Police, fire and event crews need a camera or radio relay that stays up over one spot for a whole shift. A mast takes too long to raise, and a free-flying drone must land every half hour. They ask for a tethered quadcopter: a four-rotor aircraft that is fed from the ground through a thin cable. The ground supply and winch exist already. One person unpacks the aircraft from a vehicle, plugs in the cable and launches it, often in rain and close to steel masts where a compass is useless. If the ground supply fails, the aircraft must come down under control with its payload.

| Need | Target or limit |
|---|---|
| Payload | 2.5 kg, on four M3 screws in a 45 mm square; fed with 150 W |
| Hover | 8 h without landing |
| Ground supply | 400 V DC, 4.1 kW, through a cable of up to 5 Ω; M12 S-coded plug |
| Cable | 1.2 kg hanging; winch jerks of 490 N, up to 30° from plumb |
| Full thrust | at least 1.8 times the weight with payload and cable |
| Supply lost | at least 5 min of hover |
| Mass without payload and cable | 7 kg at most |
| Ready to fly | within a circle of 1.7 m |
| Packed, with nothing taken off | 800 x 650 x 450 mm at most; no tools |
| Handling | 45 N sideways at any rotor while it stands |
| Landing | level, at three times the weight |
| Heading | held without a compass |
| Weather | rain; up to 40 °C |
| Volume | 300 a year |

## Design

## What the aircraft must lift and resist

At the mass limit the rotors lift 7 + 2.5 + 1.2 = 10.7 kg, or 105 N. The design is estimated at 6.4 kg, so 10.1 kg in all: 24.8 N a rotor in hover. I size each rotor for 54 N. The other heavy loads are the winch's jerk (424 N down and 245 N sideways) and a landing with 157 N on each of two legs.

## The main choices

| Question | Chosen | Rejected, and why |
|---|---|---|
| Energy for 8 h | 400 V up the cable, converted on board | Battery: 1.25 kW x 8 h = 10 kWh, about 65 kg. 50 V up the cable: 25 A x 5 Ω loses 125 V |
| Rotors | four of 610 mm | 460 mm: a third more induced power |
| Packing | arms swing sideways | Arms swing down: 302 mm of arm and 30 mm of pod hang from a joint 285 mm up, so it cannot stand |
| Frame | two 2 mm plates, 28 mm apart | One 4 mm plate, 70 mm wide at the arm: 18.1 N m gives 97 MPa, about the laminate's strength |
| Cable's side pull | sloping stay to the frame | Four standoffs alone: 61 N x 25 mm = 1.5 N m on a 3 mm stud, over 1,100 MPa |

The rotors stand on a 636 mm square, which leaves 26 mm between tips. The circle is 900 + 610 = 1,510 mm.

## Thrust, torque and volts

Thrust goes with speed squared: 54 N at 4,800 rpm, 24.8 N at about 3,250 rpm. Hover asks an estimated 0.6 N m of a motor rated at 1.0 N m. At 120 rpm/V it gives 0.08 N m per ampere, so 19 A gives 1.5 N m. Full thrust needs about 1.3 N m, which is above the rating and only for short climbs.

Each rotor is canted 2° about its arm. In hover this adds 24.8 N x sin 2° x 0.45 m = 0.39 N m of turning moment to the rotor's torque.

Three 8:1 converter modules give 105 A. Four motors at their limit and the payload draw 4 x 19 + 5 = 81 A. At full power the cable loses 10.2 A x 5 Ω = 51 V, so the bus falls to 349 / 8 = 43.6 V, and the modules' own loss leaves about 43 V. A battery of ten cells, 42 V when full, stays just below that and should give nothing until the supply fails. This has to be measured on the longest cable; if the battery does give current, it must be charged less full. Ideal diodes join the two sources. They take no current back, so resistors switched across the bus burn what braked rotors return.

## Arms that pass each other

Front arms fold back and rear arms forward, by 120°. On upright pins they would collide. With each pin rolled 9° about its arm, front arms rise and rear arms sink, and their axes are 40 mm apart where the 25 mm tubes cross.

Thrust puts 54 N x 302 mm = 16.3 N m on the joint. A hardened 6 mm pin in a fork carries it: 690 N on each cheek and the springs' pull give 690 x 5 / 16.6 + 1,500 / 15.3 = about 306 MPa where the pin is bored, and its steel yields above 1,000. Disc springs clamp the arm's lug with 1,500 N. The resulting friction is 3.7 N m dry and 1.5 N m oiled. With the aircraft on its side a folded arm's weight asks at most about 1.4 N m: a dry hinge holds it, an oiled one not surely.

A spring-shut latch hooks behind a tooth on the root, and two rubber buffers keep the hook tight. A push of 45 N at the rotor puts 45 x 302 / 28.9 = 470 N on the hook; the buffers add up to 250 N. Two 3 mm pins share this at about 50 MPa in shear. A knurled screw then bars the latch.

The leads run through an 18 mm passage and lie in a loose twist in the tube, which gives the length that folding draws out.

## Laminate tubes and their limberness

Plates, arm tubes and struts are phenolic laminate. It insulates, which suits a frame full of leads at 81 A. Its price is stiffness. At the sleeve's mouth a 25 x 22 mm tube sees 54 N x 256 mm / 614 mm³ = 22 MPa, under a quarter of the laminate's strength; the rivet holes inside the sleeve need a load test. With a modulus of 7 GPa, however, the rotor rises by about 6 mm at full thrust. With 0.45 kg at its end the arm then swings at about 23 Hz, which the rotors cross at 1,400 rpm while starting. A carbon tube of the same section is the remedy if flight tests show trouble.

## A power bay hung under the tail side

Battery and converter hang under the frame, a little aft; the payload hangs from two rails under the nose. Without payload the balance lies about 13 mm behind the middle. With it, and the cable still on the ground, it lies (2.5 x 108 - 6.4 x 13) / 8.9 = 21 mm ahead. The front rotors then carry about 7 % more than the average.

The cable pulls on an eye under the converter. Standoffs take the downward share. The converter's deck is bent up at its front into two legs and two diagonals, which carry the sideways share to the frame.

The converter's case is sealed against rain. Its finned floor takes the modules' heat, and two fans blow on it from outside.

## Standing and finding the heading

Each leg is a strut on a skid. The landing load bends the strut with 157 N x 66 mm = 10.4 N m, or 22 MPa. The skids are 580 mm long. In laminate of the same section their ends would bend by about 34 mm on landing; in aluminium tube with a 1.5 mm wall they bend by 3.5 mm. A cross pin and a thumb screw release the leg by hand.

A push of 45 N at a rotor, 330 mm up, tips with 14.9 N m. Skids of 340 mm would set only 63 N x 152 mm = 9.6 N m against it over the tail. At 580 mm they set 63 N x 272 mm = 17.1 N m over the tail, and 87 N x 264 mm = 23.0 N m over the nose with a payload. Over a side there is only 63 N x 170 mm = 10.7 N m. Before release the legs must spread until the skids lie at least 0.27 m from the point of balance on both sides, a tenth beyond the 14.9 / 63 = 0.24 m at which it tips, since the weight is estimated and the legs bend; the landing load and the folded arms' room then have to be worked out again.

Two satellite antennas, 258 mm apart, give the heading without a compass.

## Pieces and how they are made

At 300 a year, metal pieces are cut from stock. Moulds pay where the shape is free-form or repeated.

| Pieces | Material | Process, and what it asks |
|---|---|---|
| Frame plates, battery tray | phenolic laminate | routed; rounded inner corners |
| Arm tubes, struts | phenolic laminate | sawn from tube, drilled in jigs |
| Skids | aluminium 6061-T6 | sawn from tube, drilled in a jig |
| Hinge roots and sleeves, motor pods, hubs, leg sockets, converter case, tether eye | aluminium 6061-T6 | milled; corner radii for the cutter |
| Motor bases and bells, spacers, leg plugs, lock pins and bushes | aluminium 6061-T6 | turned |
| Payload rails | aluminium 6061-T6 | sawn bar |
| Hinge pins, motor shafts | stainless steel 420 | turned, hardened, ground |
| Latches | stainless steel 420 | laser-cut, folded, milled, hardened |
| Converter deck and lid, pod covers, module bar | aluminium 5052-H32 | laser-cut; the deck is bent |
| Hub plates | aluminium 6061-T6 | laser-cut |
| Hinge washers | stainless steel 304 | laser-cut |
| Latch springs | stainless steel 304 | coiled |
| Blade sleeves | stainless steel 303 | turned |
| Lid gasket | foam | laser-cut |
| Two circuit boards | FR4 | etched, fitted, varnished |
| Canopy, side inserts | PC-ABS | injection moulded; 2 mm canopy wall |
| Blades, tee halves | PA6-GF30 | injection moulded |
| Skid caps | EPDM | pressed |

Bought: stators and magnet rings, 696 bearings, speed controllers, converter modules, fans, battery, antennas, flight controller, connectors, standoffs and screws.

## Assembly and service

Roots, leg sockets and the distribution board go on the bottom plate, then the top plate. Each arm is bonded, riveted and wired on the bench, and pinned on. Tray, deck and the closed converter follow from below; the battery slides in from the tail and comes out with a payload on. Legs, canopy and propellers come last.

## Check against the brief

| Target | Verdict |
|---|---|
| Payload 2.5 kg, 150 W | met: 45 mm square; 5 A x 33 V = 165 W even on a nearly empty battery |
| 8 h hover | to be tested; torque is 60 % of rating |
| Supply | M12 S-coded inlet: met. Power to be measured, with nothing to spare: 10.2 A x 400 V = 4.1 kW. To allow for tolerance, the controllers' 19 A limit must come down toward the 16 A that full thrust needs |
| Cable's weight and jerk | weight met: its 1.2 kg is in the 99 N of the next line; jerk to be tested by a pull on the whole path from eye to frame |
| Thrust 1.8 times the weight | 216 / 99 = 2.2 by calculation; to be tested on the longest cable, where volts are just enough |
| 5 min without supply | met by calculation: 80 % of 200 Wh at 1.25 kW is 7.7 min |
| 7 kg | to be weighed: the estimated 6.4 kg leaves 0.6 kg for the parachute and the wider legs |
| 1.7 m circle | met: 1.51 m |
| Packed size, no tools | to be checked with the parachute and the wider legs; as drawn about 770 x 610 x 390 mm, blades laid back |
| 45 N at a rotor | missed: hinge and latch hold by calculation, but with or without a payload the aircraft may slide, or tip over a side, first |
| Landing | to be tested on the wider legs; as drawn, strut 22 MPa, skid 88 MPa; the skids' ends bend by about 3.5 mm, so the leg fittings, 2.8 mm up, touch the ground, and the skids need larger caps |
| Heading | to be tested |
| Rain, 40 °C | to be tested: motors are open and drain through the pods; laminate takes up some water |
| 300 a year | not shown yet: the processes suit it, but 20 pieces milled from solid in each aircraft make 6,000 a year, whose machine hours have to be worked out |

Two weak spots stay open: limber arms, until flight tests show whether they need the carbon tubes; and little friction to spare on an oiled hinge, which needs stronger disc springs or a strap round the folded arms. The blade's neck, at an estimated 30 MPa at full speed, needs a fatigue test.

I don't accept that there is no spare rotor if a motor fails, for the aircraft then falls on whoever stands below. Before release it must get a parachute whose own trigger also stops the rotors, within the mass limit and proved by drops with the cable on, and the ground must be kept clear while the aircraft is too low for it to open. Where it sits, and how its lines carry the opening jerk to the frame clear of rotors and antennas, have to be worked out. The model still has the narrow legs, and no parachute or trigger yet.

design.py (build123d, millimetres) builds the pieces and their assembly, and ends with product, the parts list, where each made piece names the folder of its shop programs. Its other words: bodies: what moves as one, the first standing still; joins: how the copies of a body hold; joints: a tree, each at 0 in the pose drawn; stops: copies that meet at the end of a range; springs: their two ends; cables: drawn only; order: each copy with the way it comes from, and how far; show: about six seconds of the product at work; bends: pressed aside as the other moves; yearly: how many are made in a year; spec: the ratings, loads, sizes and flows of such a product; drives: what moves each axis; tools: tool points with their payload; balances: it walks, flies, swims or balances. Part 1 of 4:

FILE: design.py
"""Tethered quadcopter with folding arms and blades. The nose points to -x."""

import math
from collections import namedtuple
from functools import cache

from build123d import *


# ---- Skeleton
MOTOR_XY = 318  # the rotors stand on the corners of a square
ARM_Z, ARM_ANGLE, ARM_LENGTH = 285, 49, 302  # tube axis; from the long axis; joint face to rotor
HINGE_ROLL, FOLD = 9, 120  # front arms rise and rear arms sink as they fold, so that they pass
CANT = 2  # each rotor leans about its tube, so that its thrust helps its torque to turn the aircraft
CORNERS = [(-1, -1), (1, -1), (1, 1), (-1, 1)]
ARM_NAMES = ["front left", "rear left", "rear right", "front right"]
ROTOR_POSE = [-43.5, 46, -43, 38.5]  # heading of each hub
BLADE_POSE = [(-0.5, 1), (0.5, -0.5), (-2.5, 2.5), (1.5, -1)]  # swing of each blade on its pivot
SKID_Y, SKID_Z, LEG_LEAN = 170, 14, 16.5
LEG_NAMES = ["left", "right"]

# ---- Threads: pitch and clearance hole
PITCH = {2.5: 0.45, 3: 0.5, 4: 0.7, 5: 0.8, 6: 1}
CLEAR = {2.5: 2.9, 3: 3.4, 4: 4.5, 6: 6.6}
LEAD_IN, EDGE, SQUEEZE = 0.5, 0.3, 0.6
DOWEL_D, DOWEL_SEAT, DOWEL_EYE = 3, 2.97, 3.05  # ISO 2338, pressed into a reamed seat and free in a close eye

# ---- Frame
PLATE_T, FRAME_GAP = 2, 28
FRAME_LOW, FRAME_HIGH = ARM_Z - FRAME_GAP / 2, ARM_Z + FRAME_GAP / 2
SPACER_D, SPACER_XY, SPACER_TAP = 6, (48, 47), 8
RAIL_X, RAIL_Y, RAIL_SIZE, RAIL_SCREWS = -108, 22.5, (80, 10, 6), 32
RECEIVER_X, RECEIVER_SIZE, RADIO_X, RADIO_SIZE, MODULE_SCREW_Y = 92, (36, 38, 11), -92, (26, 38, 10), 12
CONTROLLER_SIZE, GEL_PAD, GEL_XY = (60, 38, 11), (10, 10, 3), (23, 12)
PDB_SIZE, PDB_HOLES, PDB_LIFT, BOARD_T, BOARD_CORNER = (112, 74), (31, 23), 4, 1.6, 3
BRAKE_TAB_X, BRAKE_TAB_Y, BRAKE_TAB_HOLE = (14.5, 43.5), -71, (39, -62)  # the board's brake resistors lie on a tab, between leg socket and spacer
OUTLET_Y, CONTROLLER_PLUG_Y, RADIO_PLUG_Y, PAYLOAD_PLUG = 28, 7, -12, (-21, -23.4)
MAIN_LEAD_D, MAIN_LEAD_HOLE = 5.5, 4.4  # silicone wire of 6 mm2
FEED_PADS = [(18, 30), (14, 11), (30, 31), (40, 11)]  # minus and plus of the converter, then of the battery
FEED_AT, FEED_NOTCH, FEED_PITCH = (29, 66.5), (26, 9), 5.6  # the main leads are laid into open notches beside the battery
PAYLOAD_HOLE_X, GROMMET_HOLE, GROMMET_BORE = -120, 18, 14
PAYLOAD_SOCKET_X, PAYLOAD_SOCKET, PAYLOAD_SOCKET_HOLES = -149, (14, 16, 5.5), 24
TOP_WINDOW_X, TOP_WINDOW = 60, (30, 44)

# ---- Arm hinge; x runs out along the arm from the joint face, y toward the pin
PIN_Y, PIN_D, PIN_PLAY, PIN_Z, PIN_TAP = 21, 6, 0.04, (-13.5, 15.5), 9
PIN_HEAD_D, PIN_FLAT, PIN_CORNER = 8, 3.2, 1.7  # the flat keeps the pin from turning with the arm, and its corners are as round as its bore's
PIN_SEAT_D, PIN_SEAT_Z = 8.5, 15  # the pin's head stands above this floor, so that the screw in it stays clear of the root
KNUCKLE_R, KNUCKLE_Z, LUG_Z, FORK_PLAY = 6.3, 18, 8.5, 0.4
SHIM_D, SHIM_BORE, SHIM_T, SHIM_TAB, SHIM_SCREW_X, SHIM_TAP = 12, 6.4, 0.5, 6, 12.5, 5.5
# Set to 1.2 N m, the pin's screw clamps the lug between the pin's head and the far cheek with 1500 N, through three disc springs.
# That friction, 3.7 N m dry and 1.5 N m oiled, keeps a folded arm in place against its own 1.4 N m
DISC_D, DISC_BORE, DISC_T, DISC_SET, DISC_SEAT_D, DISC_SEAT_Z = 10, 4.2, 1.8, 1.85, 10.3, -14
# The open arm squeezes two buffers in the root's face, whose 220 N keep the latch's hook against its tooth and follow 0.5 mm of wear.
# Pushed on against them, the arm frees the hook by 0.4 mm before it meets the root
BUFFER_D, BUFFER_LENGTH, BUFFER_SQUEEZE, BUFFER_AT, FACE_GAP = 6, 8, 1, (-11.5, 10.5), 0.6
BUFFER_GRIP, BUFFER_ROOM = (5.8, 1.5), 6.8  # a buffer is gripped at its foot, and has room to bulge above it
BLOCK_Y, BLOCK_Z, BLOCK_R, BLOCK_LENGTH = 17, 16, 7, 20
FLANGE_T, FORK_FLOOR, FORK_BACK, CHEEK_HEEL, SWING_R = 9.5, 11.8, 7.5, 21.4, 9.2
STOP_W = 1.3  # the folded arm's lug lands with a nose, whose face is so wide, flat on the top of the fork's back wall
CORNER_R = 3.2  # left by a 6 mm cutter
SHANK_END, SHANK_Y, SHANK_X, SHANK_SCREW_Y, SHANK_TAP = -47, 15, (-23, -32.5, -42), 12, 9
SHANK_DOWEL_X, SHANK_DOWEL = (-24, -38), 6
PASSAGE_D, MOUTH_R, LOOM_D, LOOM_GRIP = 18, 2, 8, 5
SLEEVE_D, SLEEVE_END, TUBE_START, SLEEVE_RIVET = 29, 46, 11, 34
RIB_T, RIB_ANGLES, RIB_END, RIB_R, RIB_Y = 2.5, (20, 52, 135), 36, 25, 22.5
LATCH_PIVOT, LATCH_EYE, LATCH_T, LATCH_R, LATCH_Y, LATCH_Z = (7, -11), 3.1, 2, 7, 20, 16.4
LATCH_X, LATCH_REACH, TONGUE_END, TONGUE_Z = (3, 21), 11, -9, 8.5
CATCH_X, CATCH_BEVEL, CATCH_LAND, WINDOW_END = -5.3, 41, 0.4, 0  # the bevelled edge of the latch's window
TOOTH_TIP, TOOTH_Z, TOOTH_FOOT, RAMP_TOP, CROWN_R = 21.8, 4, 19.3, -3, 15
UNDERCUT = 0.2  # the tooth's push passes so far from the latch's pivot, on the side that draws the latch shut
REST_X, REST_Z, REST_R = 2, 4.2, 5.2  # the shut latch lies on this lug, with the whole tooth in its window
SAFETY_LENGTH, SAFETY_HEAD = 6, (9, 2.5)  # the second lock: a screw in the latch's tail bears on the sleeve, drives the latch home and bars it
SPRING_X, SPRING_Z, SPRING_D, SPRING_WIRE, SPRING_COILS, SPRING_FREE = 15.5, 6.2, 4.5, 0.5, 5, 10.8  # two to a latch: 7 to 11 N at the thumb
SPRING_SEAT_D, SPRING_SINK, SPRING_GROOVE_X, SPRING_GROOVE_W, SPRING_GROOVE = 5, 4, (14, 15.5), 6, 0.5
TUBE_D, TUBE_BORE, TUBE_SEAT, RIVET_D, RIVET_HOLE, RIVET_GRIP = 25, 22, 25.1, 4, 4.1, 4.1

# ---- Motor pod; the origin is where rotor and tube axes cross
POD_D, POD_Z, POD_SHOULDER, POD_SLEEVE, POD_TUBE_END, POD_RIVET, POD_BLEND = 60, 15, -35, -58, -25, -44, 12
POD_ROOM_R, POD_ROOM_WALL, POD_CEILING = 26, -22, 11
COVER_D, COVER_SEAT, COVER_T, COVER_SCREW_R, POD_BOSS_R, POD_CORNER_R = 57, 57.3, 1.5, 24, 3.5, 5.2
DRAIN_D, DRAIN_R, DRAIN_ANGLE = 5, 23, 60  # rain that comes in by the motor's leads runs out on both sides of the controller
PHASE_R, PHASE_ANGLE, PHASE_SLOT, CLIP_HOLE = 22.5, 70, (13.4, 6.4), 13  # the slot lets the motor's plug through
ESC_D, ESC_H, ESC_SCREW_Y, PAD_T = 40, 9, 15, 0.5
PHASE_PLUG, PHASE_PLUG_AT, PHASE_PLUG_DEPTH, PHASE_PITCH = (11.5, 5.4, 9), (13.3, 110), 7, 3.5  # radius and angle of its socket in the controller
PHASE_PLUG_GRIP = 0.04  # the socket is so much tighter than the plug
WHIP_BASE, WHIP_LENGTH = (24, 18), 100

# ---- Motor and hub; z from the top of the pod
BASE_D, BASE_SEAT, BASE_SINK, MOTOR_SCREW_R = 37, 37.1, 1, 12.5
STATOR_D, STATOR_BORE, STATOR_Z, SLOTS, POLES = 60, 34, (5.5, 12.5), 24, 28
COIL_R, COIL_Z, TOOTH_W = (20, 28), (2.8, 15.2), 2.4
BEARING_BORE, BEARING_D, BEARING_W, BEARING_SHOULDER, BALL_D = 6, 15, 5, 13, 2.8  # bearing 696
BEARING_SEAT, JOURNAL_D = 14.99, 5.99  # N7 and g5: only the outer rings are pressed, and the shaft slides in by hand
PRELOAD_D, PRELOAD_BORE = 8.8, 6.2  # a wave spring under the bell loads the bearings with 15 N
BEARING_Z = (-BASE_SINK, STATOR_Z[1] - BEARING_W)
MOTOR_D, YOKE_BORE, YOKE_Z, MAGNET_T = 68, 64.6, (2.5, 15), 2
BELL_TOP, BELL_WEB, BELL_LOW, BELL_CHAMFER, BELL_BOSS_D, BELL_RIM_R = 19, 16, 13.3, 2.5, 22, 30.5
WINDOW_R, BAR_Y, BRIDGE_X, WINDOW_CORNER = 28.5, (10.5, 14.5), 15, 2.2
SHAFT_HEAD, SHAFT_END, CLIP_GROOVE, CLIP_T = (9, 2), -3.5, 5, 0.7  # E-clip DIN 6799 5
PRESS, BOND = 0.02, 0.05  # interference, and room for retaining compound
PIVOT_X, HUB_W, HUB_T, HUB_SCREW_X, POST_X, HUB_PLATE_T = 23.5, 15, 5, 7.5, (11.5, 15.5), 3
EYE_H, WASHER_T, WASHER_D, BUSH_D, BUSH_BORE = 6, 0.5, 13, 6, 4.1
RUBBER_T, RUBBER_GAP = 1, 0.8  # a squeezed rubber washer presses each blade between its PTFE washers
POST_H = EYE_H + 2 * WASHER_T + RUBBER_GAP
EYE_SEAT = -EYE_H / 2 - WASHER_T  # the hub's face, from the middle of a blade's eye
BLADE_Z = BELL_TOP + HUB_T - EYE_SEAT
# Blade sections: radius, leading edge, trailing edge, twist, thickness, rise, and the thickness of the edges.
# The first is the neck's own, so that the neck runs into the aerofoil without a step
EDGE_T = 0.6
BLADE_ROWS = [(PIVOT_X + HUB_W / 2, HUB_W / 2, -HUB_W / 2, 0, EYE_H, 0, EYE_H), (38, 7.7, -8, 3, 5.7, 0.1, 4.8),
              (48, 9.5, -11, 10.5, 5, 0.5, 2.4), (62, 12, -15.5, 15, 4.4, 1, 1),
              *[(*row, EDGE_T) for row in (
                  (80, 15, -20, 16, 4.1, 1.3), (100, 18, -23, 15, 4, 1.4), (125, 20, -24, 13, 3.8, 1.3), (150, 21, -23.5, 12, 3.6, 1.1),
                  (180, 20, -21.5, 10.5, 3.3, 0.8), (210, 18.5, -18.5, 9.5, 3, 0.6), (240, 16, -15, 8.5, 2.6, 0.5),
                  (270, 13, -11, 8, 2.2, 0.5), (292, 10, -8, 7, 1.8, 0.5), (305, 7, -5.5, 7, 1.5, 0.5))]]
AEROFOIL = [(0.03, 0.32), (0.12, 0.74), (0.32, 1), (0.6, 0.76), (0.82, 0.38)]  # share of chord, share of thickness

# ---- Legs; z runs up the strut from the skid's axis, y outward
SKID_D, SKID_BORE, SKID_LENGTH, STRUT_D, STRUT_BORE, STRUT_Z = 16, 13, 580, 20, 16, (9.5, 262)
CAP_D, CAP_NECK_D, CAP_DEPTH, CAP_END, CAP_BAND, CAP_DIMPLE = 28, 24, 30, 6, (-18, -5), (8, 1)
TEE_WALL, TEE_LENGTH, TEE_TOP, TEE_SCREW_Z, TEE_BOSS_D, TEE_BOSS_Y, TEE_GAP = 2.5, 46, 34, (0, 26), 8, 12.8, 0.25
TEE_BEAD = (0.7, 3)  # height and width of the bead round each of a tee's mouths
SOCKET_MOUTH, SOCKET_W, SOCKET_TOP, SOCKET_IN, SOCKET_STEP, SOCKET_OUT = 232, 26, 291, 41, 56, 13.5
BARREL_D, BARREL_LENGTH, STRUT_SEAT = 25, 24, 20.1
EAR_X, EAR_Y, EAR_LENGTH, SLIT_W, SLIT_LENGTH, CLAMP_AT, THUMB_SCREW = 6.5, 19.7, 16, 2, 21, (16, 8), 16
CROSS_SLIT = (19.5, 21)  # frees the clamp's half of the barrel from the block, so that 200 N close it
PLUG_COLLAR, PLUG_SPIGOT, NOSE_D, NOSE_TOP, PIP_D, PIP_TOP = 4, 20, 14, 284, 6, 289
LOCK_AT, LOCK_D, KNOB_D, KNOB_H, KNOB_CHAMFER, LOCK_BUSH_D, LOCK_BUSH_SEAT = (8, 278), 5, 9, 8, 1, 7, 4
SOCKET_SCREW_X, SOCKET_SCREW_Y, SOCKET_TAP = 7.5, 48, 8
CHEEK_GAP, CHEEK_FLOOR, CHEEK_R = (9, 272), 4.5, 5.5

# ---- Power bay
UPPER_POST, LOWER_POST, POST_AF, POST_STUD = 50, 35, 5.5, 8
TRAY_Z = FRAME_LOW - 2 * PLATE_T - UPPER_POST
DECK_Z = TRAY_Z - LOWER_POST - PLATE_T
TRAY_X, BAY_Y, DECK_X, PLATE_CORNER = (-49, 102), 72.5, (-16, 88), 4
TRAY_EAR_X, TRAY_EAR_W = -63, 14  # two ears reach through the stay, and carry the battery's stops
# The deck's front is bent up to the frame as a stay of two legs and two diagonals. It takes the tether's side pull, whichever way that leans,
# and the limber light-alloy standoffs follow it: their ends bend with less than 2 N m in a jerk of the winch
STAY_ANGLE, STAY_BEND_R, STAY_W, STAY_SILL, STAY_CORNER, DIAGONAL_Y = 43, 2, 12, 9, 3, 56
FOOT_X, FOOT_Y, FOOT_CHAMFER, FOOT_BOLT = -124, 45, (9, 8), (-117, 52)  # the payload hangs between the stay's two feet
BATTERY_X, BATTERY_SIZE, STRAP_X, STRAP_W, STRAP_T = 32, (168, 118, 36), (-32, 58), 20, 1.2
GUIDE_X, STOP_POST_Y, STOP_POST = 3, 45, (10, 3.2, 4)  # the battery slides in from the tail, between two guides and against two stops
CASE_SIZE, CASE_R, CASE_FRONT_WALL, CASE_WALL, CASE_FLOOR, COLUMN = (78, 145, 42.5), 5.5, 5, 3.5, 20.5, (19, 11)
LID_T, LID_SCREW_X, LID_TAP, LOCK_WASHER = 2, 25, 8, (6, 3.2, 0.4)  # toothed washers earth the lid through its anodising
GASKET_W, GASKET_T, GASKET_SEAT = 2.1, 1.5, (2.3, 1)  # the lid squeezes the foam by a third, and lands on metal
FIN_H, FIN_SLOTS, FIN_SLOT_W, FIN_OUTER, FLUTE = 18, (-10.5, -3.5, 3.5, 10.5), 5, (18.5, 26.5), (1.2, 37)
FAN_SIZE, FAN_SEAT, FAN_T, FAN_Y, FAN_HOLES, CASE_SCREW_SINK = 40, 40.6, 10, 32, 32, 17.5
CONVERTER_BOARD, CONVERTER_HOLES = (68, 116), (29, 53)
BRICK_SIZE, BRICK_Y, BRICK_PIN_X, BRICK_PIN_Z = (61, 22.8, 7.2), (-30, 0, 30), 30.9, (1.5, 11.4)  # the through-hole 6123 package
BRICK_IN, BRICK_OUT = ((8, 1.38, -1.38, -4.13, -8), 1.4), ((8.25, 2.75, -2.75, -8.25), 1.9)  # y and size of its pins at each end
BRICK_PIN_PLAY = 0.25  # the board's holes are so much wider than the pins
GAP_PAD_T, BRICK_GAP = 2, 1.6
BAR_SIZE, BAR_SCREW_Y, BAR_BOSS_D, BAR_TAP = (10, 100, 2), (-45, -15, 15, 45), 6.2, 7.5  # screwed down on its bosses, the bar squeezes the pads by a fifth
EARTH_AT, EARTH_TAP, TERMINAL_T, TERMINAL_BARREL = (-15.75, -64), 7, 0.6, (5.5, 7)  # over a rib
INLET_AT, INLET_SCREW_Y, INLET_HOLE, INLET_FLANGE, INLET_END = (-26, 35.5), 10, 7, (13, 2.5), 16
INLET_SEAL, INLET_GROOVE = (8, 1.5), (2, 1.15)
EYE_T, EYE_FOOT, EYE_R, EYE_DROP, EYE_HOLE, EYE_CHAMFER = 8, (42, 5), 9, 14, 9, 1
OUTLET_PADS, OUTLET_HOLE = [(20.5, 15), (11.5, 15)], 24  # plus and minus, between two modules; the hole lets an XT90 plug through
XT90_X, XT90_Y, XT90_SIZE, XT90_HOLES, XT90_PITCH = 74, 42, (30, 21, 11), 28, 11  # the converter's plug on the left; the battery's on the right
INLET_TERMINAL, TERMINAL_SIZE, TERMINAL_PITCH, FAN_PLUG = (-15, -49), (9.1, 13.6, 7.7), 5.08, (10, 51.5)
FAN_LEAD_Y, FAN_LEAD_HOLE = 64, 7.5  # lets a fan's plug through

# ---- Canopy
WALL, RIM_Z, PAD_Z, LEG_PAD_Z, CROWN_Z = 2, 273, 305.5, 298, 320.5
GNSS_X, GNSS_Z, GNSS_D, GNSS_H, GNSS_SCREW_R = 129, (296, 304.5), (53, 50), 45, 15
GNSS_SEAL, GNSS_GROOVE = (37, 2), (2.7, 1.5)  # an O-ring of 50 Shore A in each antenna's foot keeps rain from its socket and screw holes
BUTTON_X, BUTTON_Z, BUTTON_SIZE, BUTTON_HOLE, BUTTON_LAMP = 68, 314.5, (14, 22, 1.5), 6, (10, 1.5, 0.4)
LEG_SCREW_Y, DIMPLE_XY, NOSE_POST = 72, (43, 35), (-164, 25, 265)
SHOULDER, BELT = (47, 315.5), (74, 291)  # y and z of the flank's upper and lower edge
INSERT_X, INSERT_Y, INSERT_H, PEG_X, PEG_Y, PEG_D = 39, (49.5, 61), 3, 28, 55, 3
EYEBROW_R, BOSS_D = 18, 6.6
# Corners of the facets, on one side. Those of the lobes and arm pads are (out along the arm, toward the waist, z).
SPINE = [(-62, 75, RIM_Z), (62, 75, RIM_Z), (-62, *BELT), (62, *BELT), (-55, *SHOULDER), (55, *SHOULDER), (-50, 20, 318), (50, 20, 318),
         (-160, 20, 297.5), (-108, 36, 308), (-84, 40, 312), (-88, 18, 313.5), (80, 38, 311), (80, 16, 313), (150, 30, 297)]
SPINE_NOSE = [(-10, -87, RIM_Z), (-10, -35, RIM_Z), (-11, -86, 290), (-11, -35, 290)]
SPINE_TAIL = [(-10, -66, RIM_Z), (-10, -35, RIM_Z), (-11, -65, 290), (-11, -35, 290)]
PANEL = [(-93, 34, 304), (-58, 50, 304), (55, 50, 304), (82, 37, 304), (-92, 33, 311), (-57, 49, 316), (54, 49, 317), (79, 35, 314),
         (-92, 15, 313), (-50, 18, CROWN_Z), (50, 18, CROWN_Z), (80, 15, 315.5)]
ARM_PAD = [(-10, -48, RIM_Z), (-10, 19, RIM_Z), (-100, -30, RIM_Z), (-11, -47, 290), (-11, 18.5, 290), (-16, -25, PAD_Z), (-16, 18, PAD_Z), (-100, -22, PAD_Z)]
# The lobes' walls toward the waist: distance from the arm's axis at their foot, and their lean
FRONT_WALL, REAR_WALL = (RIM_Z, 31, 0.04), (291, 29, 0.3)
FRONT_LOBE = [(-21, RIM_Z), (-100, RIM_Z), (-26, PAD_Z), (-100, PAD_Z)], []
REAR_LOBE = [(-22, 291), (-100, 291), (-24, PAD_Z), (-100, PAD_Z)], [(-21, 30, RIM_Z), (-100, 30, RIM_Z)]
FRONT_DECK = [(-28, 295), (-100, 295), (-28, 304.5), (-84, 315)], [(-28, -20, 295), (-100, -33, 295), (-28, -20, 304), (-74, -28, 304), (-74, -8, 312)]
REAR_DECK = [(-28, 295), (-100, 295), (-28, 304.5), (-76, 314)], [(-28, -20, 295), (-100, -30, 295), (-28, -20, 303), (-74, -26, 303), (-74, -8, 310)]
LEG_PAD = [(26, 80, 257), (32, 70, 257), (32, 56, 257), (24, 78.5, 291), (29, 69, 291), (13, 77, LEG_PAD_Z), (17, 68, LEG_PAD_Z), (17, 58, LEG_PAD_Z)]
RECESS = [(-158, 17, GNSS_Z[0]), (-147, 29, GNSS_Z[0]), (-101, 29, GNSS_Z[0]), (-166, 20, 322), (-151, 37, 322), (-80, 37, 322)]
RIM_LINE = [(-180, 285), (-166, RIM_Z)]  # x and z
LIP_Z, LIP_R = 289, 30  # the rim sweeps down round each leg socket


# ================================================================ places

def sin(degrees):
    return math.sin(math.radians(degrees))


def cos(degrees):
    return math.cos(math.radians(degrees))


def polar(radius, degrees):
    return radius * cos(degrees), radius * sin(degrees)


def quad(x, y):
    return [(sx * x, sy * y) for sx, sy in CORNERS]


def from_root(out, inward, sx=1, sy=1):
    """x and y of a place so far out along an arm from its joint face, and so far toward the waist."""
    along = out - ARM_LENGTH
    return (sx * (MOTOR_XY + along * cos(ARM_ANGLE) - inward * sin(ARM_ANGLE)),
            sy * (MOTOR_XY + along * sin(ARM_ANGLE) + inward * cos(ARM_ANGLE)))


def in_leg(y, z):
    """A place of the frame, in the leg socket's own y and z."""
    dy, dz = y - SKID_Y, z - SKID_Z
    return dy * cos(LEG_LEAN) + dz * sin(LEG_LEAN), dz * cos(LEG_LEAN) - dy * sin(LEG_LEAN) - SOCKET_MOUTH


def flank_z(y):
    return SHOULDER[1] + (BELT[1] - SHOULDER[1]) * (y - SHOULDER[0]) / (BELT[0] - SHOULDER[0])


FLIP = Rot(180, 0, 0)
HEADINGS = [sy * (ARM_ANGLE if sx > 0 else 180 - ARM_ANGLE) for sx, sy in CORNERS]
ARMS = [Pos(*from_root(0, 0, *corner), ARM_Z) * Rot(0, 0, heading) for corner, heading in zip(CORNERS, HEADINGS)]
HINGES = [arm * Rot(-sy * HINGE_ROLL + (180 if sx != sy else 0), 0, 0) for arm, (sx, sy) in zip(ARMS, CORNERS)]
PODS = [arm * Pos(ARM_LENGTH, 0, 0) * Rot(-sx * sy * CANT, 0, 0) for arm, (sx, sy) in zip(ARMS, CORNERS)]
MOTORS = [pod * Pos(0, 0, POD_Z) for pod in PODS]
ROTORS = [motor * Rot(0, 0, pose - heading) for motor, pose, heading in zip(MOTORS, ROTOR_POSE, HEADINGS)]
PIVOTS = [rotor * Rot(0, 0, turn) * Pos(PIVOT_X, 0, BLADE_Z) for rotor in ROTORS for turn in (0, 180)]
BLADES = [pivot * Rot(0, 0, swing) for pivot, swing in zip(PIVOTS, sum(BLADE_POSE, ()))]
LEGS = [Rot(0, 0, turn) * Pos(0, SKID_Y, SKID_Z) * Rot(LEG_LEAN, 0, 0) for turn in (180, 0)]
SOCKETS = [leg * Pos(0, 0, SOCKET_MOUTH) for leg in LEGS]
GNSS = [Pos(side * GNSS_X, 0, z) for side, z in zip((-1, 1), GNSS_Z)]
POST_Y = from_root(SHANK_X[-1], SHANK_SCREW_Y)[1]
POSTS = [(x, side * POST_Y) for x in (-SOCKET_SCREW_X, from_root(SHANK_X[-1], SHANK_SCREW_Y)[0]) for side in (-1, 1)]
CASE_SCREW_X = CASE_SIZE[0] / 2 - CASE_R
CASE = Pos(CASE_SCREW_X - SOCKET_SCREW_X, 0, DECK_Z - LID_T - CASE_SIZE[2])
CASE_SCREWS = [(x + CASE.position.X, y) for x, y in quad(CASE_SCREW_X, POST_Y)]
ROOM_X = (CASE_FRONT_WALL - CASE_WALL) / 2  # the middle of the converter's room
ROOT_SCREWS = [[from_root(x, side * SHANK_SCREW_Y, *corner) for corner in CORNERS for side in (-1, 1)] for x in SHANK_X]
STAY_SCREWS, STAY_BOLTS = [ROOT_SCREWS[0][0], ROOT_SCREWS[0][6]], [(FOOT_BOLT[0], side * FOOT_BOLT[1]) for side in (-1, 1)]  # each foot shares a screw with a root
ROOT_DOWELS = [from_root(x, 0, *corner) for corner in CORNERS for x in SHANK_DOWEL_X]
SOCKET_SCREWS, LEG_SCREWS = quad(SOCKET_SCREW_X, SOCKET_SCREW_Y), quad(SOCKET_SCREW_X, LEG_SCREW_Y)
PDB_SCREWS = [*quad(*PDB_HOLES), BRAKE_TAB_HOLE]
RAIL_HOLES = [(RAIL_X + x, y) for x, y in quad(RAIL_SCREWS, RAIL_Y)]
MODULE_SCREWS = [(x, side * MODULE_SCREW_Y) for x in (RECEIVER_X, RADIO_X) for side in (-1, 1)]
PAYLOAD_SCREWS = [(PAYLOAD_SOCKET_X, side * PAYLOAD_SOCKET_HOLES / 2) for side in (-1, 1)]
BATTERY_STOPS = [(x, side * y) for side in (-1, 1)
                 for x, y in ((BATTERY_X - (BATTERY_SIZE[0] + STOP_POST[0]) / 2, STOP_POST_Y), (GUIDE_X, (BATTERY_SIZE[1] + STOP_POST[0]) / 2 + 0.3))]
LID_SCREWS, OUTLET_AT = quad(LID_SCREW_X, POST_Y), (ROOM_X + (OUTLET_PADS[0][0] + OUTLET_PADS[1][0]) / 2, OUTLET_PADS[0][1])
XT90_SCREWS = [(XT90_X, y + side * XT90_HOLES / 2) for y in (-XT90_Y, XT90_Y) for side in (-1, 1)]
COVER_SCREWS = [polar(COVER_SCREW_R, turn) for turn in (0, 120, 240)]
MOTOR_SCREWS = [polar(MOTOR_SCREW_R, 45 + 90 * k) for k in range(4)]
GNSS_SCREWS = [polar(GNSS_SCREW_R, turn) for turn in (0, 120, 240)]
FAN_SCREWS = [(x, y + side * FAN_Y) for side in (-1, 1) for x, y in quad(FAN_HOLES / 2, FAN_HOLES / 2)]


# ================================================================ features that many pieces share

BELOW, ABOVE = (Align.CENTER, Align.CENTER, Align.MAX), (Align.CENTER, Align.CENTER, Align.MIN)
Drilling = namedtuple("Drilling", "at along d depth tap tap_depth ream", defaults=(0, 0, False))


def tapped(at, along, size, depth, run_out=3):
    """A tapped hole, drilled run_out pitches past its thread."""
    return Drilling(at, along, round(size - PITCH[size], 2), depth + run_out * PITCH[size], size, depth)


def drill(holes):
    add([Solid.make_cylinder(d / 2, depth, Plane(hole.at, z_dir=hole.along))
         for hole in holes for d, depth in ((hole.d, hole.depth), (hole.tap, hole.tap_depth)) if d], mode=Mode.SUBTRACT)


def lead_in(at, along, d, size=LEAD_IN):
    add(Solid.make_cone(d / 2 + size, d / 2, size, Plane(at, z_dir=along)), mode=Mode.SUBTRACT)


def near(items, *points):
    return [min(items, key=lambda item: (item.center() - Vector(point)).length) for point in points]


def turned(profile):
    """A body of revolution about z, from its (radius, z) corners."""
    with BuildPart() as body:
        with BuildSketch(Plane.XZ):
            Polygon(*profile, align=None)
        revolve(axis=Axis.Z)
    return body.part


def ring(outer, bore, height):
    return turned([(bore / 2, 0), (outer / 2, 0), (outer / 2, height), (bore / 2, height)])


# ================================================================ canopy

@cache
def facetted(corners, inset=0):
    """The convex body through these corners; with inset, the room that a wall of that thickness leaves, open below."""
    with BuildPart() as hull:
        ConvexPolyhedron(corners)
    if not inset:
        return hull.part
    box = hull.part.bounding_box()
    room = Solid.make_box(*(size + 40 for size in box.size), Plane(box.min - Vector(20, 20, 20)))
    for face in hull.faces():
        normal = face.normal_at()
        opening = 16 if box.min.Z < RIM_Z + 1 else inset
        shift = opening if normal.Z < -0.99 and inset > 0 else -inset
        room = room.split(Plane(face.center() + normal * shift, z_dir=normal), Keep.BOTTOM)
    return room


def canopy_blocks():
    both = lambda corners: tuple((x, side * y, z) for x, y, z in corners for side in (-1, 1))
    at_arm = lambda corners, sx, sy: tuple((*from_root(out, inward, sx, sy), z) for out, inward, z in corners)
    blocks = [both([*SPINE, *at_arm(SPINE_NOSE, -1, 1), *at_arm(SPINE_TAIL, 1, 1)]), both(PANEL)]
    for sx, sy in CORNERS:
        (foot, inward, lean), lobe, deck = (FRONT_WALL, FRONT_LOBE, FRONT_DECK) if sx < 0 else (REAR_WALL, REAR_LOBE, REAR_DECK)
        for (on_wall, others), pad in ((lobe, ARM_PAD), (deck, [])):
            blocks.append(at_arm([*[(out, inward - lean * (z - foot), z) for out, z in on_wall], *others, *pad], sx, sy))
    blocks += [tuple((sx * x, sy * y, z) for x, y, z in LEG_PAD for sx in (-1, 1)) for sy in (-1, 1)]
    return blocks, both(RECESS)


@cache
def canopy_body(inset=0):
    """The canopy's outside as one solid, or with inset its room."""
    blocks, recess = canopy_blocks()
    seat_r = GNSS_D[0] / 2 + 1
    with BuildPart() as body:
        add([facetted(corners, inset) for corners in blocks])
        add(facetted(recess, -inset), mode=Mode.SUBTRACT)
        with Locations(GNSS[1] * Pos(0, 0, -inset)):
            Cone(seat_r + 1.5 - inset, seat_r - inset, 16, align=BELOW)
            Cone(seat_r - 0.5 + inset, seat_r + 12 + inset, 14, align=ABOVE, mode=Mode.SUBTRACT)
        with BuildSketch(Plane.XY.offset(BUTTON_Z - inset)):
            with Locations((BUTTON_X, 0)):
                RectangleRounded(BUTTON_SIZE[0] + 2 + inset, BUTTON_SIZE[1] + 6 + inset, 3)
        extrude(amount=8, taper=-30, mode=Mode.SUBTRACT)
        if not inset:
            with BuildSketch(*[Plane(arm * Plane.YZ.offset(-10.5).location) for arm in ARMS]):
                Circle(EYEBROW_R)
                with Locations((0, FRAME_GAP / 2 + 0.6)):
                    Rectangle(2 * EYEBROW_R, 2 * EYEBROW_R, align=(Align.CENTER, Align.MAX), mode=Mode.SUBTRACT)
            extrude(amount=-5)
    return body.part


def under_rim(reach=260):
    """All that lies under the canopy's lower edge."""
    with BuildPart() as below:
        with BuildSketch(Plane.XZ):
            Polygon((-reach, 200), (reach, 200), (reach, RIM_Z), *RIM_LINE[::-1], (-reach, RIM_LINE[0][1]), align=None)
            with Locations((0, LIP_Z)):
                Circle(LIP_R, mode=Mode.SUBTRACT)
        extrude(amount=reach, both=True)
    return below.part


def canopy_notches():
    """The ways out for the hinge roots and leg sockets."""
    notches = []
    for arm in ARMS:
        with BuildPart() as notch:
            with BuildSketch(Plane.YZ.offset(-7)):
                Polygon((-SHANK_Y - 1.2, -30), (SHANK_Y + 1.2, -30), (SHANK_Y + 0.3, FRAME_GAP / 2 + 0.6), (-SHANK_Y - 0.3, FRAME_GAP / 2 + 0.6), align=None)
            extrude(amount=-11)
        notches.append(arm * notch.part)
    for side in (-1, 1):
        with BuildPart() as notch:
            with BuildSketch(Plane.XZ.offset(side * (LEG_SCREW_Y + BOSS_D / 2 + 0.2))):
                Polygon((-SOCKET_W / 2 - 1.1, 255), (SOCKET_W / 2 + 1.1, 255), (SOCKET_W / 2 + 0.3, SOCKET_TOP + 0.3), (-SOCKET_W / 2 - 0.3, SOCKET_TOP + 0.3), align=None)
            extrude(amount=side * 10)
        notches.append(notch.part)
    return notches


def make_canopy():
    x, y, foot = NOSE_POST
    posts = [(x, y, foot), (x, -y, foot)]
    screws = [(*at, FRAME_HIGH + PLATE_T) for at in ROOT_SCREWS[0]] + [(*at, SOCKET_TOP) for at in LEG_SCREWS]
    with BuildPart() as bosses:
        with Locations(*screws):
            Cone(BOSS_D / 2, BOSS_D / 2 + 0.15, 10, align=ABOVE)
        with Locations(*posts):
            Cone(2.7, 3.3, 36, align=ABOVE)
    with BuildPart() as canopy:
        add(canopy_body())
        with Locations(*posts):
            Cone(2.7, 3, 18, align=ABOVE)
        add([space - bosses.part for space in (canopy_body(WALL), under_rim())] + canopy_notches(), mode=Mode.SUBTRACT)
        with Locations(*screws):
            Cone(CLEAR[3] / 2, CLEAR[3] / 2 + 0.15, 8, align=ABOVE, mode=Mode.SUBTRACT)
        with Locations(*posts):
            Cone(1.3, 1.15, 7.5, align=ABOVE, mode=Mode.SUBTRACT)
        drill([*[Drilling(seat.position + Vector(at), (0, 0, -1), CLEAR[3], WALL) for seat in GNSS for at in GNSS_SCREWS],
               *[Drilling(seat.position, (0, 0, -1), 11, WALL) for seat in GNSS], Drilling((BUTTON_X, 0, BUTTON_Z), (0, 0, -1), BUTTON_HOLE, WALL)])
        with Locations(*[(x, y, flank_z(PEG_Y) - 6) for x, y in quad(PEG_X, PEG_Y)]):
            Cone(PEG_D / 2 + 0.1, PEG_D / 2 + 0.2, 9, align=ABOVE, mode=Mode.SUBTRACT)
        with Locations(*[(x, y, 317.5) for x, y in quad(*DIMPLE_XY)]):
            Cone(1.1, 1.4, 3, align=ABOVE, mode=Mode.SUBTRACT)
    return canopy.part


def flank_plane(lift=0):
    """The canopy's sloping flank, seen from an insert, whose origin lies on it between the pegs."""
    return Plane((0, 0, lift), x_dir=(1, 0, 0), z_dir=(0, SHOULDER[1] - BELT[1], BELT[0] - SHOULDER[0]))


def make_side_insert():
    top, low = INSERT_Y[0] - PEG_Y, INSERT_Y[1] - PEG_Y
    half = [(INSERT_X, top), (INSERT_X, low - 3), (INSERT_X - 4, low), (15, low), (10, low - 2.5)]
    with BuildPart() as insert:
        with BuildSketch(Plane.XY.offset(-10)) as outline:
            Polygon(*half, *[(-x, y) for x, y in half[::-1]], align=None)
            fillet(outline.vertices(), 1.5)
        extrude(amount=22, taper=0.6)
        split(bisect_by=flank_plane(), keep=Keep.TOP)
        split(bisect_by=flank_plane(INSERT_H), keep=Keep.BOTTOM)
        with Locations((PEG_X, 0, -3), (-PEG_X, 0, -3)):
            Cone(PEG_D / 2 - 0.05, PEG_D / 2 + 0.05, 4.5, align=ABOVE)
    return insert.part


# ================================================================ frame

def mirrored(half):
    return [*half, *[(x, -y) for x, y in half[::-1]]]


def plate(outline, holes, cut_outs=()):
    with BuildPart() as sheet:
        with BuildSketch() as face:
            Polygon(*outline, align=None)
            fillet(face.vertices(), PLATE_CORNER)
            with Locations(*holes):
                Circle(CLEAR[3] / 2, mode=Mode.SUBTRACT)
            for centre, length, width, radius in cut_outs:
                with Locations(centre):
                    if length == width == 2 * radius:
                        Circle(radius, mode=Mode.SUBTRACT)
                    else:
                        RectangleRounded(length, width, radius, mode=Mode.SUBTRACT)
        extrude(amount=PLATE_T)
    return sheet.part


def round_hole(centre, d):
    return centre, d, d, d / 2


# The canopy's screws pass through the top plate too, but hold only the canopy: four screws and two dowels hold each root to each plate
BOTTOM_SCREWS = [*ROOT_SCREWS[0], *ROOT_SCREWS[2], *SOCKET_SCREWS, *quad(SOCKET_SCREW_X, POST_Y), *quad(*SPACER_XY)]
TOP_SCREWS = [*ROOT_SCREWS[1], *ROOT_SCREWS[2], *SOCKET_SCREWS, *quad(*SPACER_XY)]
BOTTOM_HOLES = [*BOTTOM_SCREWS, *PDB_SCREWS, *RAIL_HOLES, *MODULE_SCREWS, *PAYLOAD_SCREWS, *STAY_BOLTS]
TOP_HOLES = [*ROOT_SCREWS[0], *TOP_SCREWS]
TRAY_HOLES = [*POSTS, *BATTERY_STOPS]
CASE_NUTS = CASE_SCREWS[1:3]  # the front screws go into the standoffs
DOWEL_EYES = [round_hole(at, DOWEL_EYE) for at in ROOT_DOWELS]
FEED_CUT = ((FEED_AT[0], FEED_AT[1] + FEED_NOTCH[1]), FEED_NOTCH[0], 3 * FEED_NOTCH[1], FEED_NOTCH[1] / 2)


def make_bottom_plate():
    lobe = lambda sx: [(*from_root(-16, -50, sx),), (*from_root(-16, 20, sx),), (*from_root(-22, 25, sx),), (sx * 66, 71.5)]
    half = [(153, 22), *lobe(1), *lobe(-1)[::-1], (-156, 30)]
    return plate(mirrored(half), BOTTOM_HOLES, [round_hole((PAYLOAD_HOLE_X, 0), GROMMET_HOLE), FEED_CUT, *DOWEL_EYES])


def make_top_plate():
    ear = lambda sx: [(sx * 88, 30), from_root(-47, -18, sx), from_root(-18.5, -18, sx), from_root(-18.5, 18, sx), from_root(-48, 18, sx), (sx * 58, 54)]
    windows = [((side * TOP_WINDOW_X, 0), *TOP_WINDOW, 6) for side in (-1, 1)]
    return plate(mirrored([*ear(1), *ear(-1)[::-1]]), TOP_HOLES, windows + DOWEL_EYES)


def make_battery_tray():
    rear, front = TRAY_X[1], TRAY_X[0]
    outer, inner = STOP_POST_Y + TRAY_EAR_W / 2, STOP_POST_Y - TRAY_EAR_W / 2
    half = [(rear, BAY_Y), (front, BAY_Y), (front, outer), (TRAY_EAR_X, outer), (TRAY_EAR_X, inner), (front, inner)]
    slots = [((x, side * (BATTERY_SIZE[1] + STRAP_T) / 2), STRAP_W + 5, 4.4, 2.1) for x in STRAP_X for side in (-1, 1)]
    windows = [((sum(STRAP_X) / 2, side * 25), 56, 36, 8) for side in (-1, 1)]
    return plate(mirrored(half), TRAY_HOLES, [*slots, *windows, FEED_CUT])


DECK_RELIEFS = [(OUTLET_AT, OUTLET_HOLE + 6), *[(at, LOCK_WASHER[0] + 1) for at in LID_SCREWS]]
DECK_HOLES = [*[(at, CLEAR[3]) for at in POSTS + CASE_NUTS + XT90_SCREWS], *[((CASE.position.X + x, y), d) for (x, y), d in DECK_RELIEFS]]
STAY_RISE = FRAME_LOW - 2 * PLATE_T - DECK_Z
STAY_LENGTH = STAY_RISE / sin(STAY_ANGLE)
STAY_TOP_X = DECK_X[0] - STAY_LENGTH * cos(STAY_ANGLE)
STAY_PLANE = Plane((DECK_X[0], 0, PLATE_T / 2), x_dir=(cos(STAY_ANGLE), 0, -sin(STAY_ANGLE)), z_dir=(sin(STAY_ANGLE), 0, cos(STAY_ANGLE)))  # its x runs down the stay
FOOT_DRILLING = [Drilling((*at, STAY_RISE + PLATE_T), (0, 0, -1), CLEAR[3], PLATE_T) for at in STAY_SCREWS + STAY_BOLTS]


def make_converter_deck():
    """Its underside lies on z = 0, and the feet of its stay under the bottom plate."""
    middle, spread, leg_y = PLATE_T / 2, DIAGONAL_Y / STAY_LENGTH, BAY_Y - STAY_W
    half = STAY_W / 2 * math.hypot(1, spread)  # of a diagonal, along y
    with BuildPart() as deck:
        with BuildSketch(Plane.XZ):
            with BuildLine():
                FilletPolyline((DECK_X[1], middle), (DECK_X[0], middle), (STAY_TOP_X, STAY_RISE + middle), (FOOT_X, STAY_RISE + middle), radius=STAY_BEND_R + middle)
            trace(line_width=PLATE_T)
        extrude(amount=BAY_Y, both=True)
        with BuildSketch() as plan:  # the feet keep inside the bottom plate's edge
            foot = [(FOOT_X + FOOT_CHAMFER[0], BAY_Y), (FOOT_X, BAY_Y - FOOT_CHAMFER[1]), (FOOT_X, FOOT_Y), (STAY_TOP_X, FOOT_Y)]
            Polygon(*mirrored([(DECK_X[1], BAY_Y), *foot]), align=None)
            fillet(plan.vertices(), PLATE_CORNER)
        extrude(amount=STAY_RISE + PLATE_T, mode=Mode.INTERSECT)
        with BuildSketch(STAY_PLANE) as openings:
            Polygon((-half / spread, 0), *mirrored([(-(FOOT_Y + half) / spread, FOOT_Y), (-2 * STAY_LENGTH, FOOT_Y)]), align=None)
            for side in (-1, 1):
                window = [(-STAY_SILL, half + STAY_SILL * spread), (-STAY_SILL, leg_y), ((half - leg_y) / spread, leg_y)]
                Polygon(*[(x, side * y) for x, y in window[::side]], align=None)
            fillet(openings.vertices(), STAY_CORNER)
        extrude(amount=STAY_W, both=True, mode=Mode.SUBTRACT)
        drill([*[Drilling((*at, 0), (0, 0, 1), d, PLATE_T) for at, d in DECK_HOLES], *FOOT_DRILLING])
    return deck.part


SPACER_DRILLING = [tapped((0, 0, 0), (0, 0, 1), 3, SPACER_TAP), tapped((0, 0, FRAME_GAP), (0, 0, -1), 3, SPACER_TAP)]


def make_frame_spacer():
    with BuildPart() as spacer:
        Cylinder(SPACER_D / 2, FRAME_GAP, align=ABOVE)
        chamfer(spacer.edges().filter_by(GeomType.CIRCLE), EDGE)
        drill(SPACER_DRILLING)
    return spacer.part


RAIL_DRILLING = [tapped((x, 0, RAIL_SIZE[2]), (0, 0, -1), 3, RAIL_SIZE[2], 0) for x in (-RAIL_SCREWS, -RAIL_Y, RAIL_Y, RAIL_SCREWS)]


def make_payload_rail():
    with BuildPart() as rail:
        Box(*RAIL_SIZE, align=ABOVE)
        drill(RAIL_DRILLING)  # the inner holes of the two rails are the payload's 45 mm square
    return rail.part


# ================================================================ arm hinge

CHEEK_Z = (-LUG_Z - SHIM_T, LUG_Z + SHIM_T + FORK_PLAY)  # the lug is clamped to the first cheek, and free of the second
STOP_Y = PIN_Y + CORNER_R - math.sqrt((KNUCKLE_R + CORNER_R) ** 2 - FORK_BACK ** 2)  # the back wall's top; the nose's round corner ends at its edge
BEVEL_FACING = Vector(polar(1, 180 + CATCH_BEVEL))
BEVEL_REACH = (Vector(CATCH_X, -LATCH_Y) - Vector(LATCH_PIVOT)).dot(BEVEL_FACING)
CROWN_AT = Vector(LATCH_PIVOT) + BEVEL_FACING * (BEVEL_REACH - CROWN_R) + Vector(polar(UNDERCUT, CATCH_BEVEL - 90))
BEVEL_SLOPE = math.tan(math.radians(CATCH_BEVEL))
WINDOW_X = (CATCH_X + (LATCH_T - CATCH_LAND) * BEVEL_SLOPE, WINDOW_END)
SPRING_FITTED = SPRING_SINK + LATCH_Y - BLOCK_Y + SPRING_GROOVE
LATCH_OPEN, OVERTRAVEL = 12.3, round(math.degrees(FACE_GAP / (PIN_Y + TOOTH_FOOT)), 2)
BUFFER_FLOOR = BUFFER_SQUEEZE - BUFFER_LENGTH
BUFFER_SEATS = [Drilling((-FACE_GAP, BUFFER_AT[0], side * BUFFER_AT[1]), (-1, 0, 0), d, -FACE_GAP - floor)
                for d, floor in ((BUFFER_ROOM, BUFFER_FLOOR + BUFFER_GRIP[1]), (BUFFER_GRIP[0], BUFFER_FLOOR)) for side in (-1, 1)]
ROOT_PIN_DRILLING = Drilling((0, PIN_Y, PIN_Z[1]), (0, 0, -1), PIN_D, PIN_Z[1] + KNUCKLE_Z, ream=True)
PIN_SEATS = {1: (PIN_SEAT_D, PIN_SEAT_Z), -1: (DISC_SEAT_D, DISC_SEAT_Z)}  # across, and the floor, on each side of the knuckle


def knuckle_fillet(side, face=0):
    """The round corner between a joint face and a knuckle that stands out toward side."""
    x = face + side * CORNER_R
    y = PIN_Y - math.sqrt((KNUCKLE_R + CORNER_R) ** 2 - x ** 2)
    with BuildSketch() as corner:
        Polygon((face, y), (x, y), (0, PIN_Y), (face - side, PIN_Y), align=None)
        with Locations((x, y)):
            Circle(CORNER_R, mode=Mode.SUBTRACT)
    return corner.sketch


def pin_head(radius, flat):
    """The outline of the pin's head, or of the bore in which it slides."""
    with BuildSketch() as outline:
        Circle(radius)
        with Locations((0, flat)):
            Rectangle(PIN_HEAD_D, PIN_HEAD_D, align=(Align.CENTER, Align.MIN), mode=Mode.SUBTRACT)
        fillet(outline.vertices().group_by(Axis.Y)[-1], PIN_CORNER)
    return outline.sketch

def round_mouth(x, inward):
    """Rounds the passage's edge at a joint face, over which the leads slide."""
    bore = PASSAGE_D / 2
    with BuildPart(mode=Mode.PRIVATE) as mouth:
        with BuildSketch(Plane.XY):
            Polygon((x, 0), (x + inward * MOUTH_R, 0), (x + inward * MOUTH_R, bore + MOUTH_R), (x, bore + MOUTH_R), align=None)
            with Locations((x + inward * MOUTH_R, bore + MOUTH_R)):
                Circle(MOUTH_R, mode=Mode.SUBTRACT)
        revolve(axis=Axis.X)
    add(mouth.part, mode=Mode.SUBTRACT)


def root_drilling(roll):
    """Both faces of the shank are drilled alike, since a root serves either way up."""
    on_face = lambda x, y, side: ((Rot(-roll, 0, 0) * Pos(x, y, side * FRAME_GAP / 2)).position, Vector(0, 0, -side).rotate(Axis.X, -roll))
    screws = [tapped(*on_face(x, y, side), 3, SHANK_TAP) for x in SHANK_X for y in (-SHANK_SCREW_Y, SHANK_SCREW_Y) for side in (-1, 1)]
    dowels = [Drilling(*on_face(x, 0, side), DOWEL_SEAT, SHANK_DOWEL + 1, ream=True) for x in SHANK_DOWEL_X for side in (-1, 1)]
    return screws + dowels


def hinge_root(roll):
    reach, face = math.hypot(FLANGE_T, CHEEK_HEEL - PIN_Y), -FACE_GAP
    touch = polar(KNUCKLE_R, math.degrees(math.atan2(CHEEK_HEEL - PIN_Y, -FLANGE_T) - math.acos(KNUCKLE_R / reach)))
    fork, fork_z = CHEEK_Z[1] - CHEEK_Z[0], sum(CHEEK_Z) / 2
    with BuildPart() as root:
        with BuildSketch(Plane.YZ.offset(face)) as flange:
            with Locations((-BLOCK_Y, 0)):
                Rectangle(BLOCK_Y + FORK_FLOOR, 2 * BLOCK_Z, align=(Align.MIN, Align.CENTER))
            fillet(flange.vertices().group_by(Axis.X)[0], BLOCK_R)
        extrude(amount=-FLANGE_T - face)
        with BuildSketch():
            Polygon((face, FORK_FLOOR), (face, PIN_Y), (touch[0], PIN_Y + touch[1]), (-FLANGE_T, CHEEK_HEEL), (-FLANGE_T, FORK_FLOOR), align=None)
            with Locations((0, PIN_Y)):
                Circle(KNUCKLE_R)
            add(knuckle_fillet(1, face))
        extrude(amount=KNUCKLE_Z, both=True)
        # The fork is opened from the side and from the front
        with BuildSketch(Plane.XZ.offset(-FORK_FLOOR)):
            with Locations((-FORK_BACK, fork_z)):
                RectangleRounded(20, fork, CORNER_R, align=(Align.MIN, Align.CENTER))
        extrude(amount=-20, mode=Mode.SUBTRACT)
        with BuildSketch(Plane.YZ.offset(-FORK_BACK)):
            with Locations((FORK_FLOOR, fork_z)):
                RectangleRounded(24, fork, CORNER_R, align=(Align.MIN, Align.CENTER))
        extrude(amount=20, mode=Mode.SUBTRACT)
        with Locations((0, STOP_Y, fork_z)):
            Box(2 * FLANGE_T, KNUCKLE_R, fork, align=(Align.CENTER, Align.MIN, Align.CENTER), mode=Mode.SUBTRACT)
        # The tooth has a ramp in front, and a crowned face behind for the latch's bevel
        with BuildSketch() as tooth:
            Polygon((-FLANGE_T, -BLOCK_Y), (-FLANGE_T, -TOOTH_TIP), (RAMP_TOP, -TOOTH_TIP), (face, -TOOTH_FOOT), (face, -BLOCK_Y), align=None)
            with Locations(CROWN_AT):
                Circle(CROWN_R, mode=Mode.INTERSECT)
            with Locations((face, -BLOCK_Y)):
                Rectangle(FLANGE_T + face, 1, align=(Align.MAX, Align.MIN))
            fillet(near(tooth.vertices(), (CATCH_X - 2, -BLOCK_Y)), CORNER_R)
        extrude(amount=TOOTH_Z, both=True)
        with BuildSketch(Plane.YZ.offset(-FLANGE_T)):
            RectangleRounded(2 * SHANK_Y, FRAME_GAP, 2, rotation=-roll)
        extrude(amount=SHANK_END + FLANGE_T)
        drill([Drilling((0, 0, 0), (-1, 0, 0), PASSAGE_D, -SHANK_END), ROOT_PIN_DRILLING, *BUFFER_SEATS])
        with BuildSketch(Plane((0, PIN_Y, 0))):
            add(pin_head(PIN_HEAD_D / 2, PIN_FLAT + 0.1))
        extrude(amount=KNUCKLE_Z, mode=Mode.SUBTRACT)
        drill([Drilling((0, PIN_Y, side * KNUCKLE_Z), (0, 0, -side), d, KNUCKLE_Z - side * floor) for side, (d, floor) in PIN_SEATS.items()])
        round_mouth(face, -1)
        lead_in((SHANK_END, 0, 0), (1, 0, 0), PASSAGE_D)
        drill(root_drilling(roll))
    return root.part


def make_left_hinge_root():
    return hinge_root(HINGE_ROLL)


def make_right_hinge_root():
    return hinge_root(-HINGE_ROLL)


def rivet_drilling(x, d=SLEEVE_D, roll=0):
    return [Drilling((Rot(roll, 0, 0) * Pos(x, 0, side * d / 2)).position, Vector(0, 0, -side).rotate(Axis.X, roll), RIVET_HOLE, 5) for side in (-1, 1)]


LATCH_PIN_DRILLING = [Drilling((*LATCH_PIVOT, BLOCK_Z), (0, 0, -1), DOWEL_SEAT, 2 * BLOCK_Z, ream=True)]  # right through, so that a punch drives the dowels out
LUG_DRILLING = Drilling((0, PIN_Y, LUG_Z), (0, 0, -1), PIN_D, 2 * LUG_Z, ream=True)
SPRING_SEATS = [Drilling((SPRING_X, -BLOCK_Y, side * SPRING_Z), (0, 1, 0), SPRING_SEAT_D, SPRING_SINK) for side in (-1, 1)]
SHIM_DRILLING = [tapped((SHIM_SCREW_X, PIN_Y, side * LUG_Z), (0, 0, -side), 2.5, SHIM_TAP) for side in (-1, 1)]


def make_hinge_sleeve():
    outer = PIN_Y + KNUCKLE_R
    unfolded = lambda x, y: (Pos(0, PIN_Y) * Rot(0, 0, -FOLD) * Pos(x, y - PIN_Y)).position  # the place of the lug that folds onto this place of the root
    with BuildPart() as sleeve:
        with BuildSketch(Plane.YZ.offset(BLOCK_LENGTH)) as star:
            Circle(SLEEVE_D / 2)
            for angle in RIB_ANGLES:
                for side in (-1, 1):
                    Rectangle(RIB_R + 2, RIB_T, rotation=side * angle, align=(Align.MIN, Align.CENTER))
            fillet(star.vertices().filter_by(lambda v: abs(math.hypot(v.X, v.Y) - SLEEVE_D / 2) < 0.01 and abs(v.Y) > 1), CORNER_R)
        extrude(amount=SLEEVE_END - BLOCK_LENGTH)
        with BuildSketch():
            Polygon((BLOCK_LENGTH, 0), (SLEEVE_END, 0), (SLEEVE_END, SLEEVE_D / 2), (RIB_END, SLEEVE_D / 2), (BLOCK_LENGTH, RIB_R), align=None)
        revolve(axis=Axis.X, mode=Mode.INTERSECT)
        Box(BLOCK_LENGTH, 3 * outer, 2 * BLOCK_Z, align=(Align.MIN, Align.CENTER, Align.CENTER))
        with BuildSketch():
            Polygon((0, -BLOCK_Y), (SLEEVE_END, -BLOCK_Y), (SLEEVE_END, RIB_Y), (BLOCK_LENGTH, RIB_Y), (BLOCK_LENGTH, RIB_Y + 1), (12, outer), (0, outer), align=None)
        extrude(amount=BLOCK_Z, both=True, mode=Mode.INTERSECT)
        with BuildSketch(Plane.YZ):
            with Locations((-BLOCK_Y, 0)):
                RectangleRounded(3 * outer, 2 * BLOCK_Z, BLOCK_R, align=(Align.MIN, Align.CENTER))
        extrude(amount=SLEEVE_END, mode=Mode.INTERSECT)
        with Locations((0, PIN_Y)):
            Cylinder(SWING_R, 2 * BLOCK_Z, mode=Mode.SUBTRACT)
        with BuildSketch() as lug:  # with the stop's nose
            back, corner = -FORK_BACK - STOP_W, unfolded(-FORK_BACK, STOP_Y - CORNER_R)
            Polygon((0, PIN_Y), unfolded(back, outer), unfolded(back, STOP_Y), unfolded(-FORK_BACK, STOP_Y), corner, align=None)
            with Locations(corner):
                Circle(CORNER_R, mode=Mode.SUBTRACT)
            with Locations((0, PIN_Y)):
                Circle(KNUCKLE_R)
            with Locations((0, FORK_FLOOR - 1)):
                Rectangle(SWING_R + 1, outer - FORK_FLOOR + 1, align=(Align.MIN, Align.MIN))
            fillet(near(lug.vertices(), (KNUCKLE_R, outer)), CORNER_R)
            add(knuckle_fillet(-1))
        extrude(amount=LUG_Z, both=True)
        for side in (-1, 1):  # the pockets for the washers' tabs
            with BuildSketch(Plane((SHIM_SCREW_X / 2, PIN_Y, side * LUG_Z))):
                SlotCenterToCenter(SHIM_SCREW_X, 2 * CORNER_R)
            extrude(amount=side * BLOCK_Z, mode=Mode.SUBTRACT)
        with BuildSketch(Plane.YZ):
            foot = REST_Z + math.sqrt(REST_R ** 2 - (BLOCK_Y + REST_R - LATCH_Y) ** 2)
            with Locations((-LATCH_Y, 0)):
                Rectangle(LATCH_Y - BLOCK_Y, 2 * foot, align=(Align.MIN, Align.CENTER))
            with Locations(*[(-BLOCK_Y - REST_R, side * foot) for side in (-1, 1)]):
                Circle(REST_R, mode=Mode.SUBTRACT)
        extrude(amount=REST_X)
        drill([Drilling((0, 0, 0), (1, 0, 0), PASSAGE_D, SLEEVE_END), Drilling((SLEEVE_END, 0, 0), (-1, 0, 0), TUBE_SEAT, SLEEVE_END - TUBE_START),
               LUG_DRILLING, *SPRING_SEATS, *SHIM_DRILLING, *LATCH_PIN_DRILLING, *rivet_drilling(SLEEVE_RIVET)])
        round_mouth(0, 1)
        lead_in((SLEEVE_END, 0, 0), (-1, 0, 0), TUBE_SEAT)
        for side in (-1, 1):
            lead_in((0, PIN_Y, side * LUG_Z), (0, 0, -side), PIN_D, EDGE)
    return sleeve.part


SHIM_HOLES = [((0, 0), SHIM_BORE), ((SHIM_SCREW_X, 0), 2.7)]


def make_hinge_washer():
    """Takes the rub of the fork; its tab is screwed to the lug, so that it goes in with the arm."""
    with BuildPart() as washer:
        with BuildSketch() as outline:
            Circle(SHIM_D / 2)
            with Locations((SHIM_SCREW_X / 2, 0)):
                SlotCenterToCenter(SHIM_SCREW_X, SHIM_TAB)
            fillet(near(outline.vertices(), (SHIM_D / 2, SHIM_TAB / 2), (SHIM_D / 2, -SHIM_TAB / 2)), 1)
        extrude(amount=SHIM_T)
        drill([Drilling((*at, 0), (0, 0, 1), d, SHIM_T) for at, d in SHIM_HOLES])
    return washer.part


PIN_DRILLING = [tapped((0, 0, PIN_Z[0]), (0, 0, 1), 4, PIN_TAP), tapped((0, 0, PIN_Z[1]), (0, 0, -1), 4, PIN_TAP - 1)]
PIN_R, PIN_HEAD_R, PIN_SHOULDER = (PIN_D - PIN_PLAY) / 2, (PIN_HEAD_D - PIN_PLAY) / 2, LUG_Z + SHIM_T


def make_hinge_pin():
    """The screw in its head is the grip by which it is drawn out."""
    with BuildPart() as pin:
        add(turned([(0, PIN_Z[0]), (PIN_R - EDGE, PIN_Z[0]), (PIN_R, PIN_Z[0] + EDGE), (PIN_R, PIN_SHOULDER), (PIN_HEAD_R, PIN_SHOULDER),
                    (PIN_HEAD_R, PIN_Z[1] - EDGE), (PIN_HEAD_R - EDGE, PIN_Z[1]), (0, PIN_Z[1])]))
        with BuildSketch(Plane.XY.offset(PIN_Z[0])):
            add(pin_head(PIN_HEAD_R, PIN_FLAT))
        extrude(amount=PIN_Z[1] - PIN_Z[0], mode=Mode.INTERSECT)
        drill(PIN_DRILLING)
    return pin.part
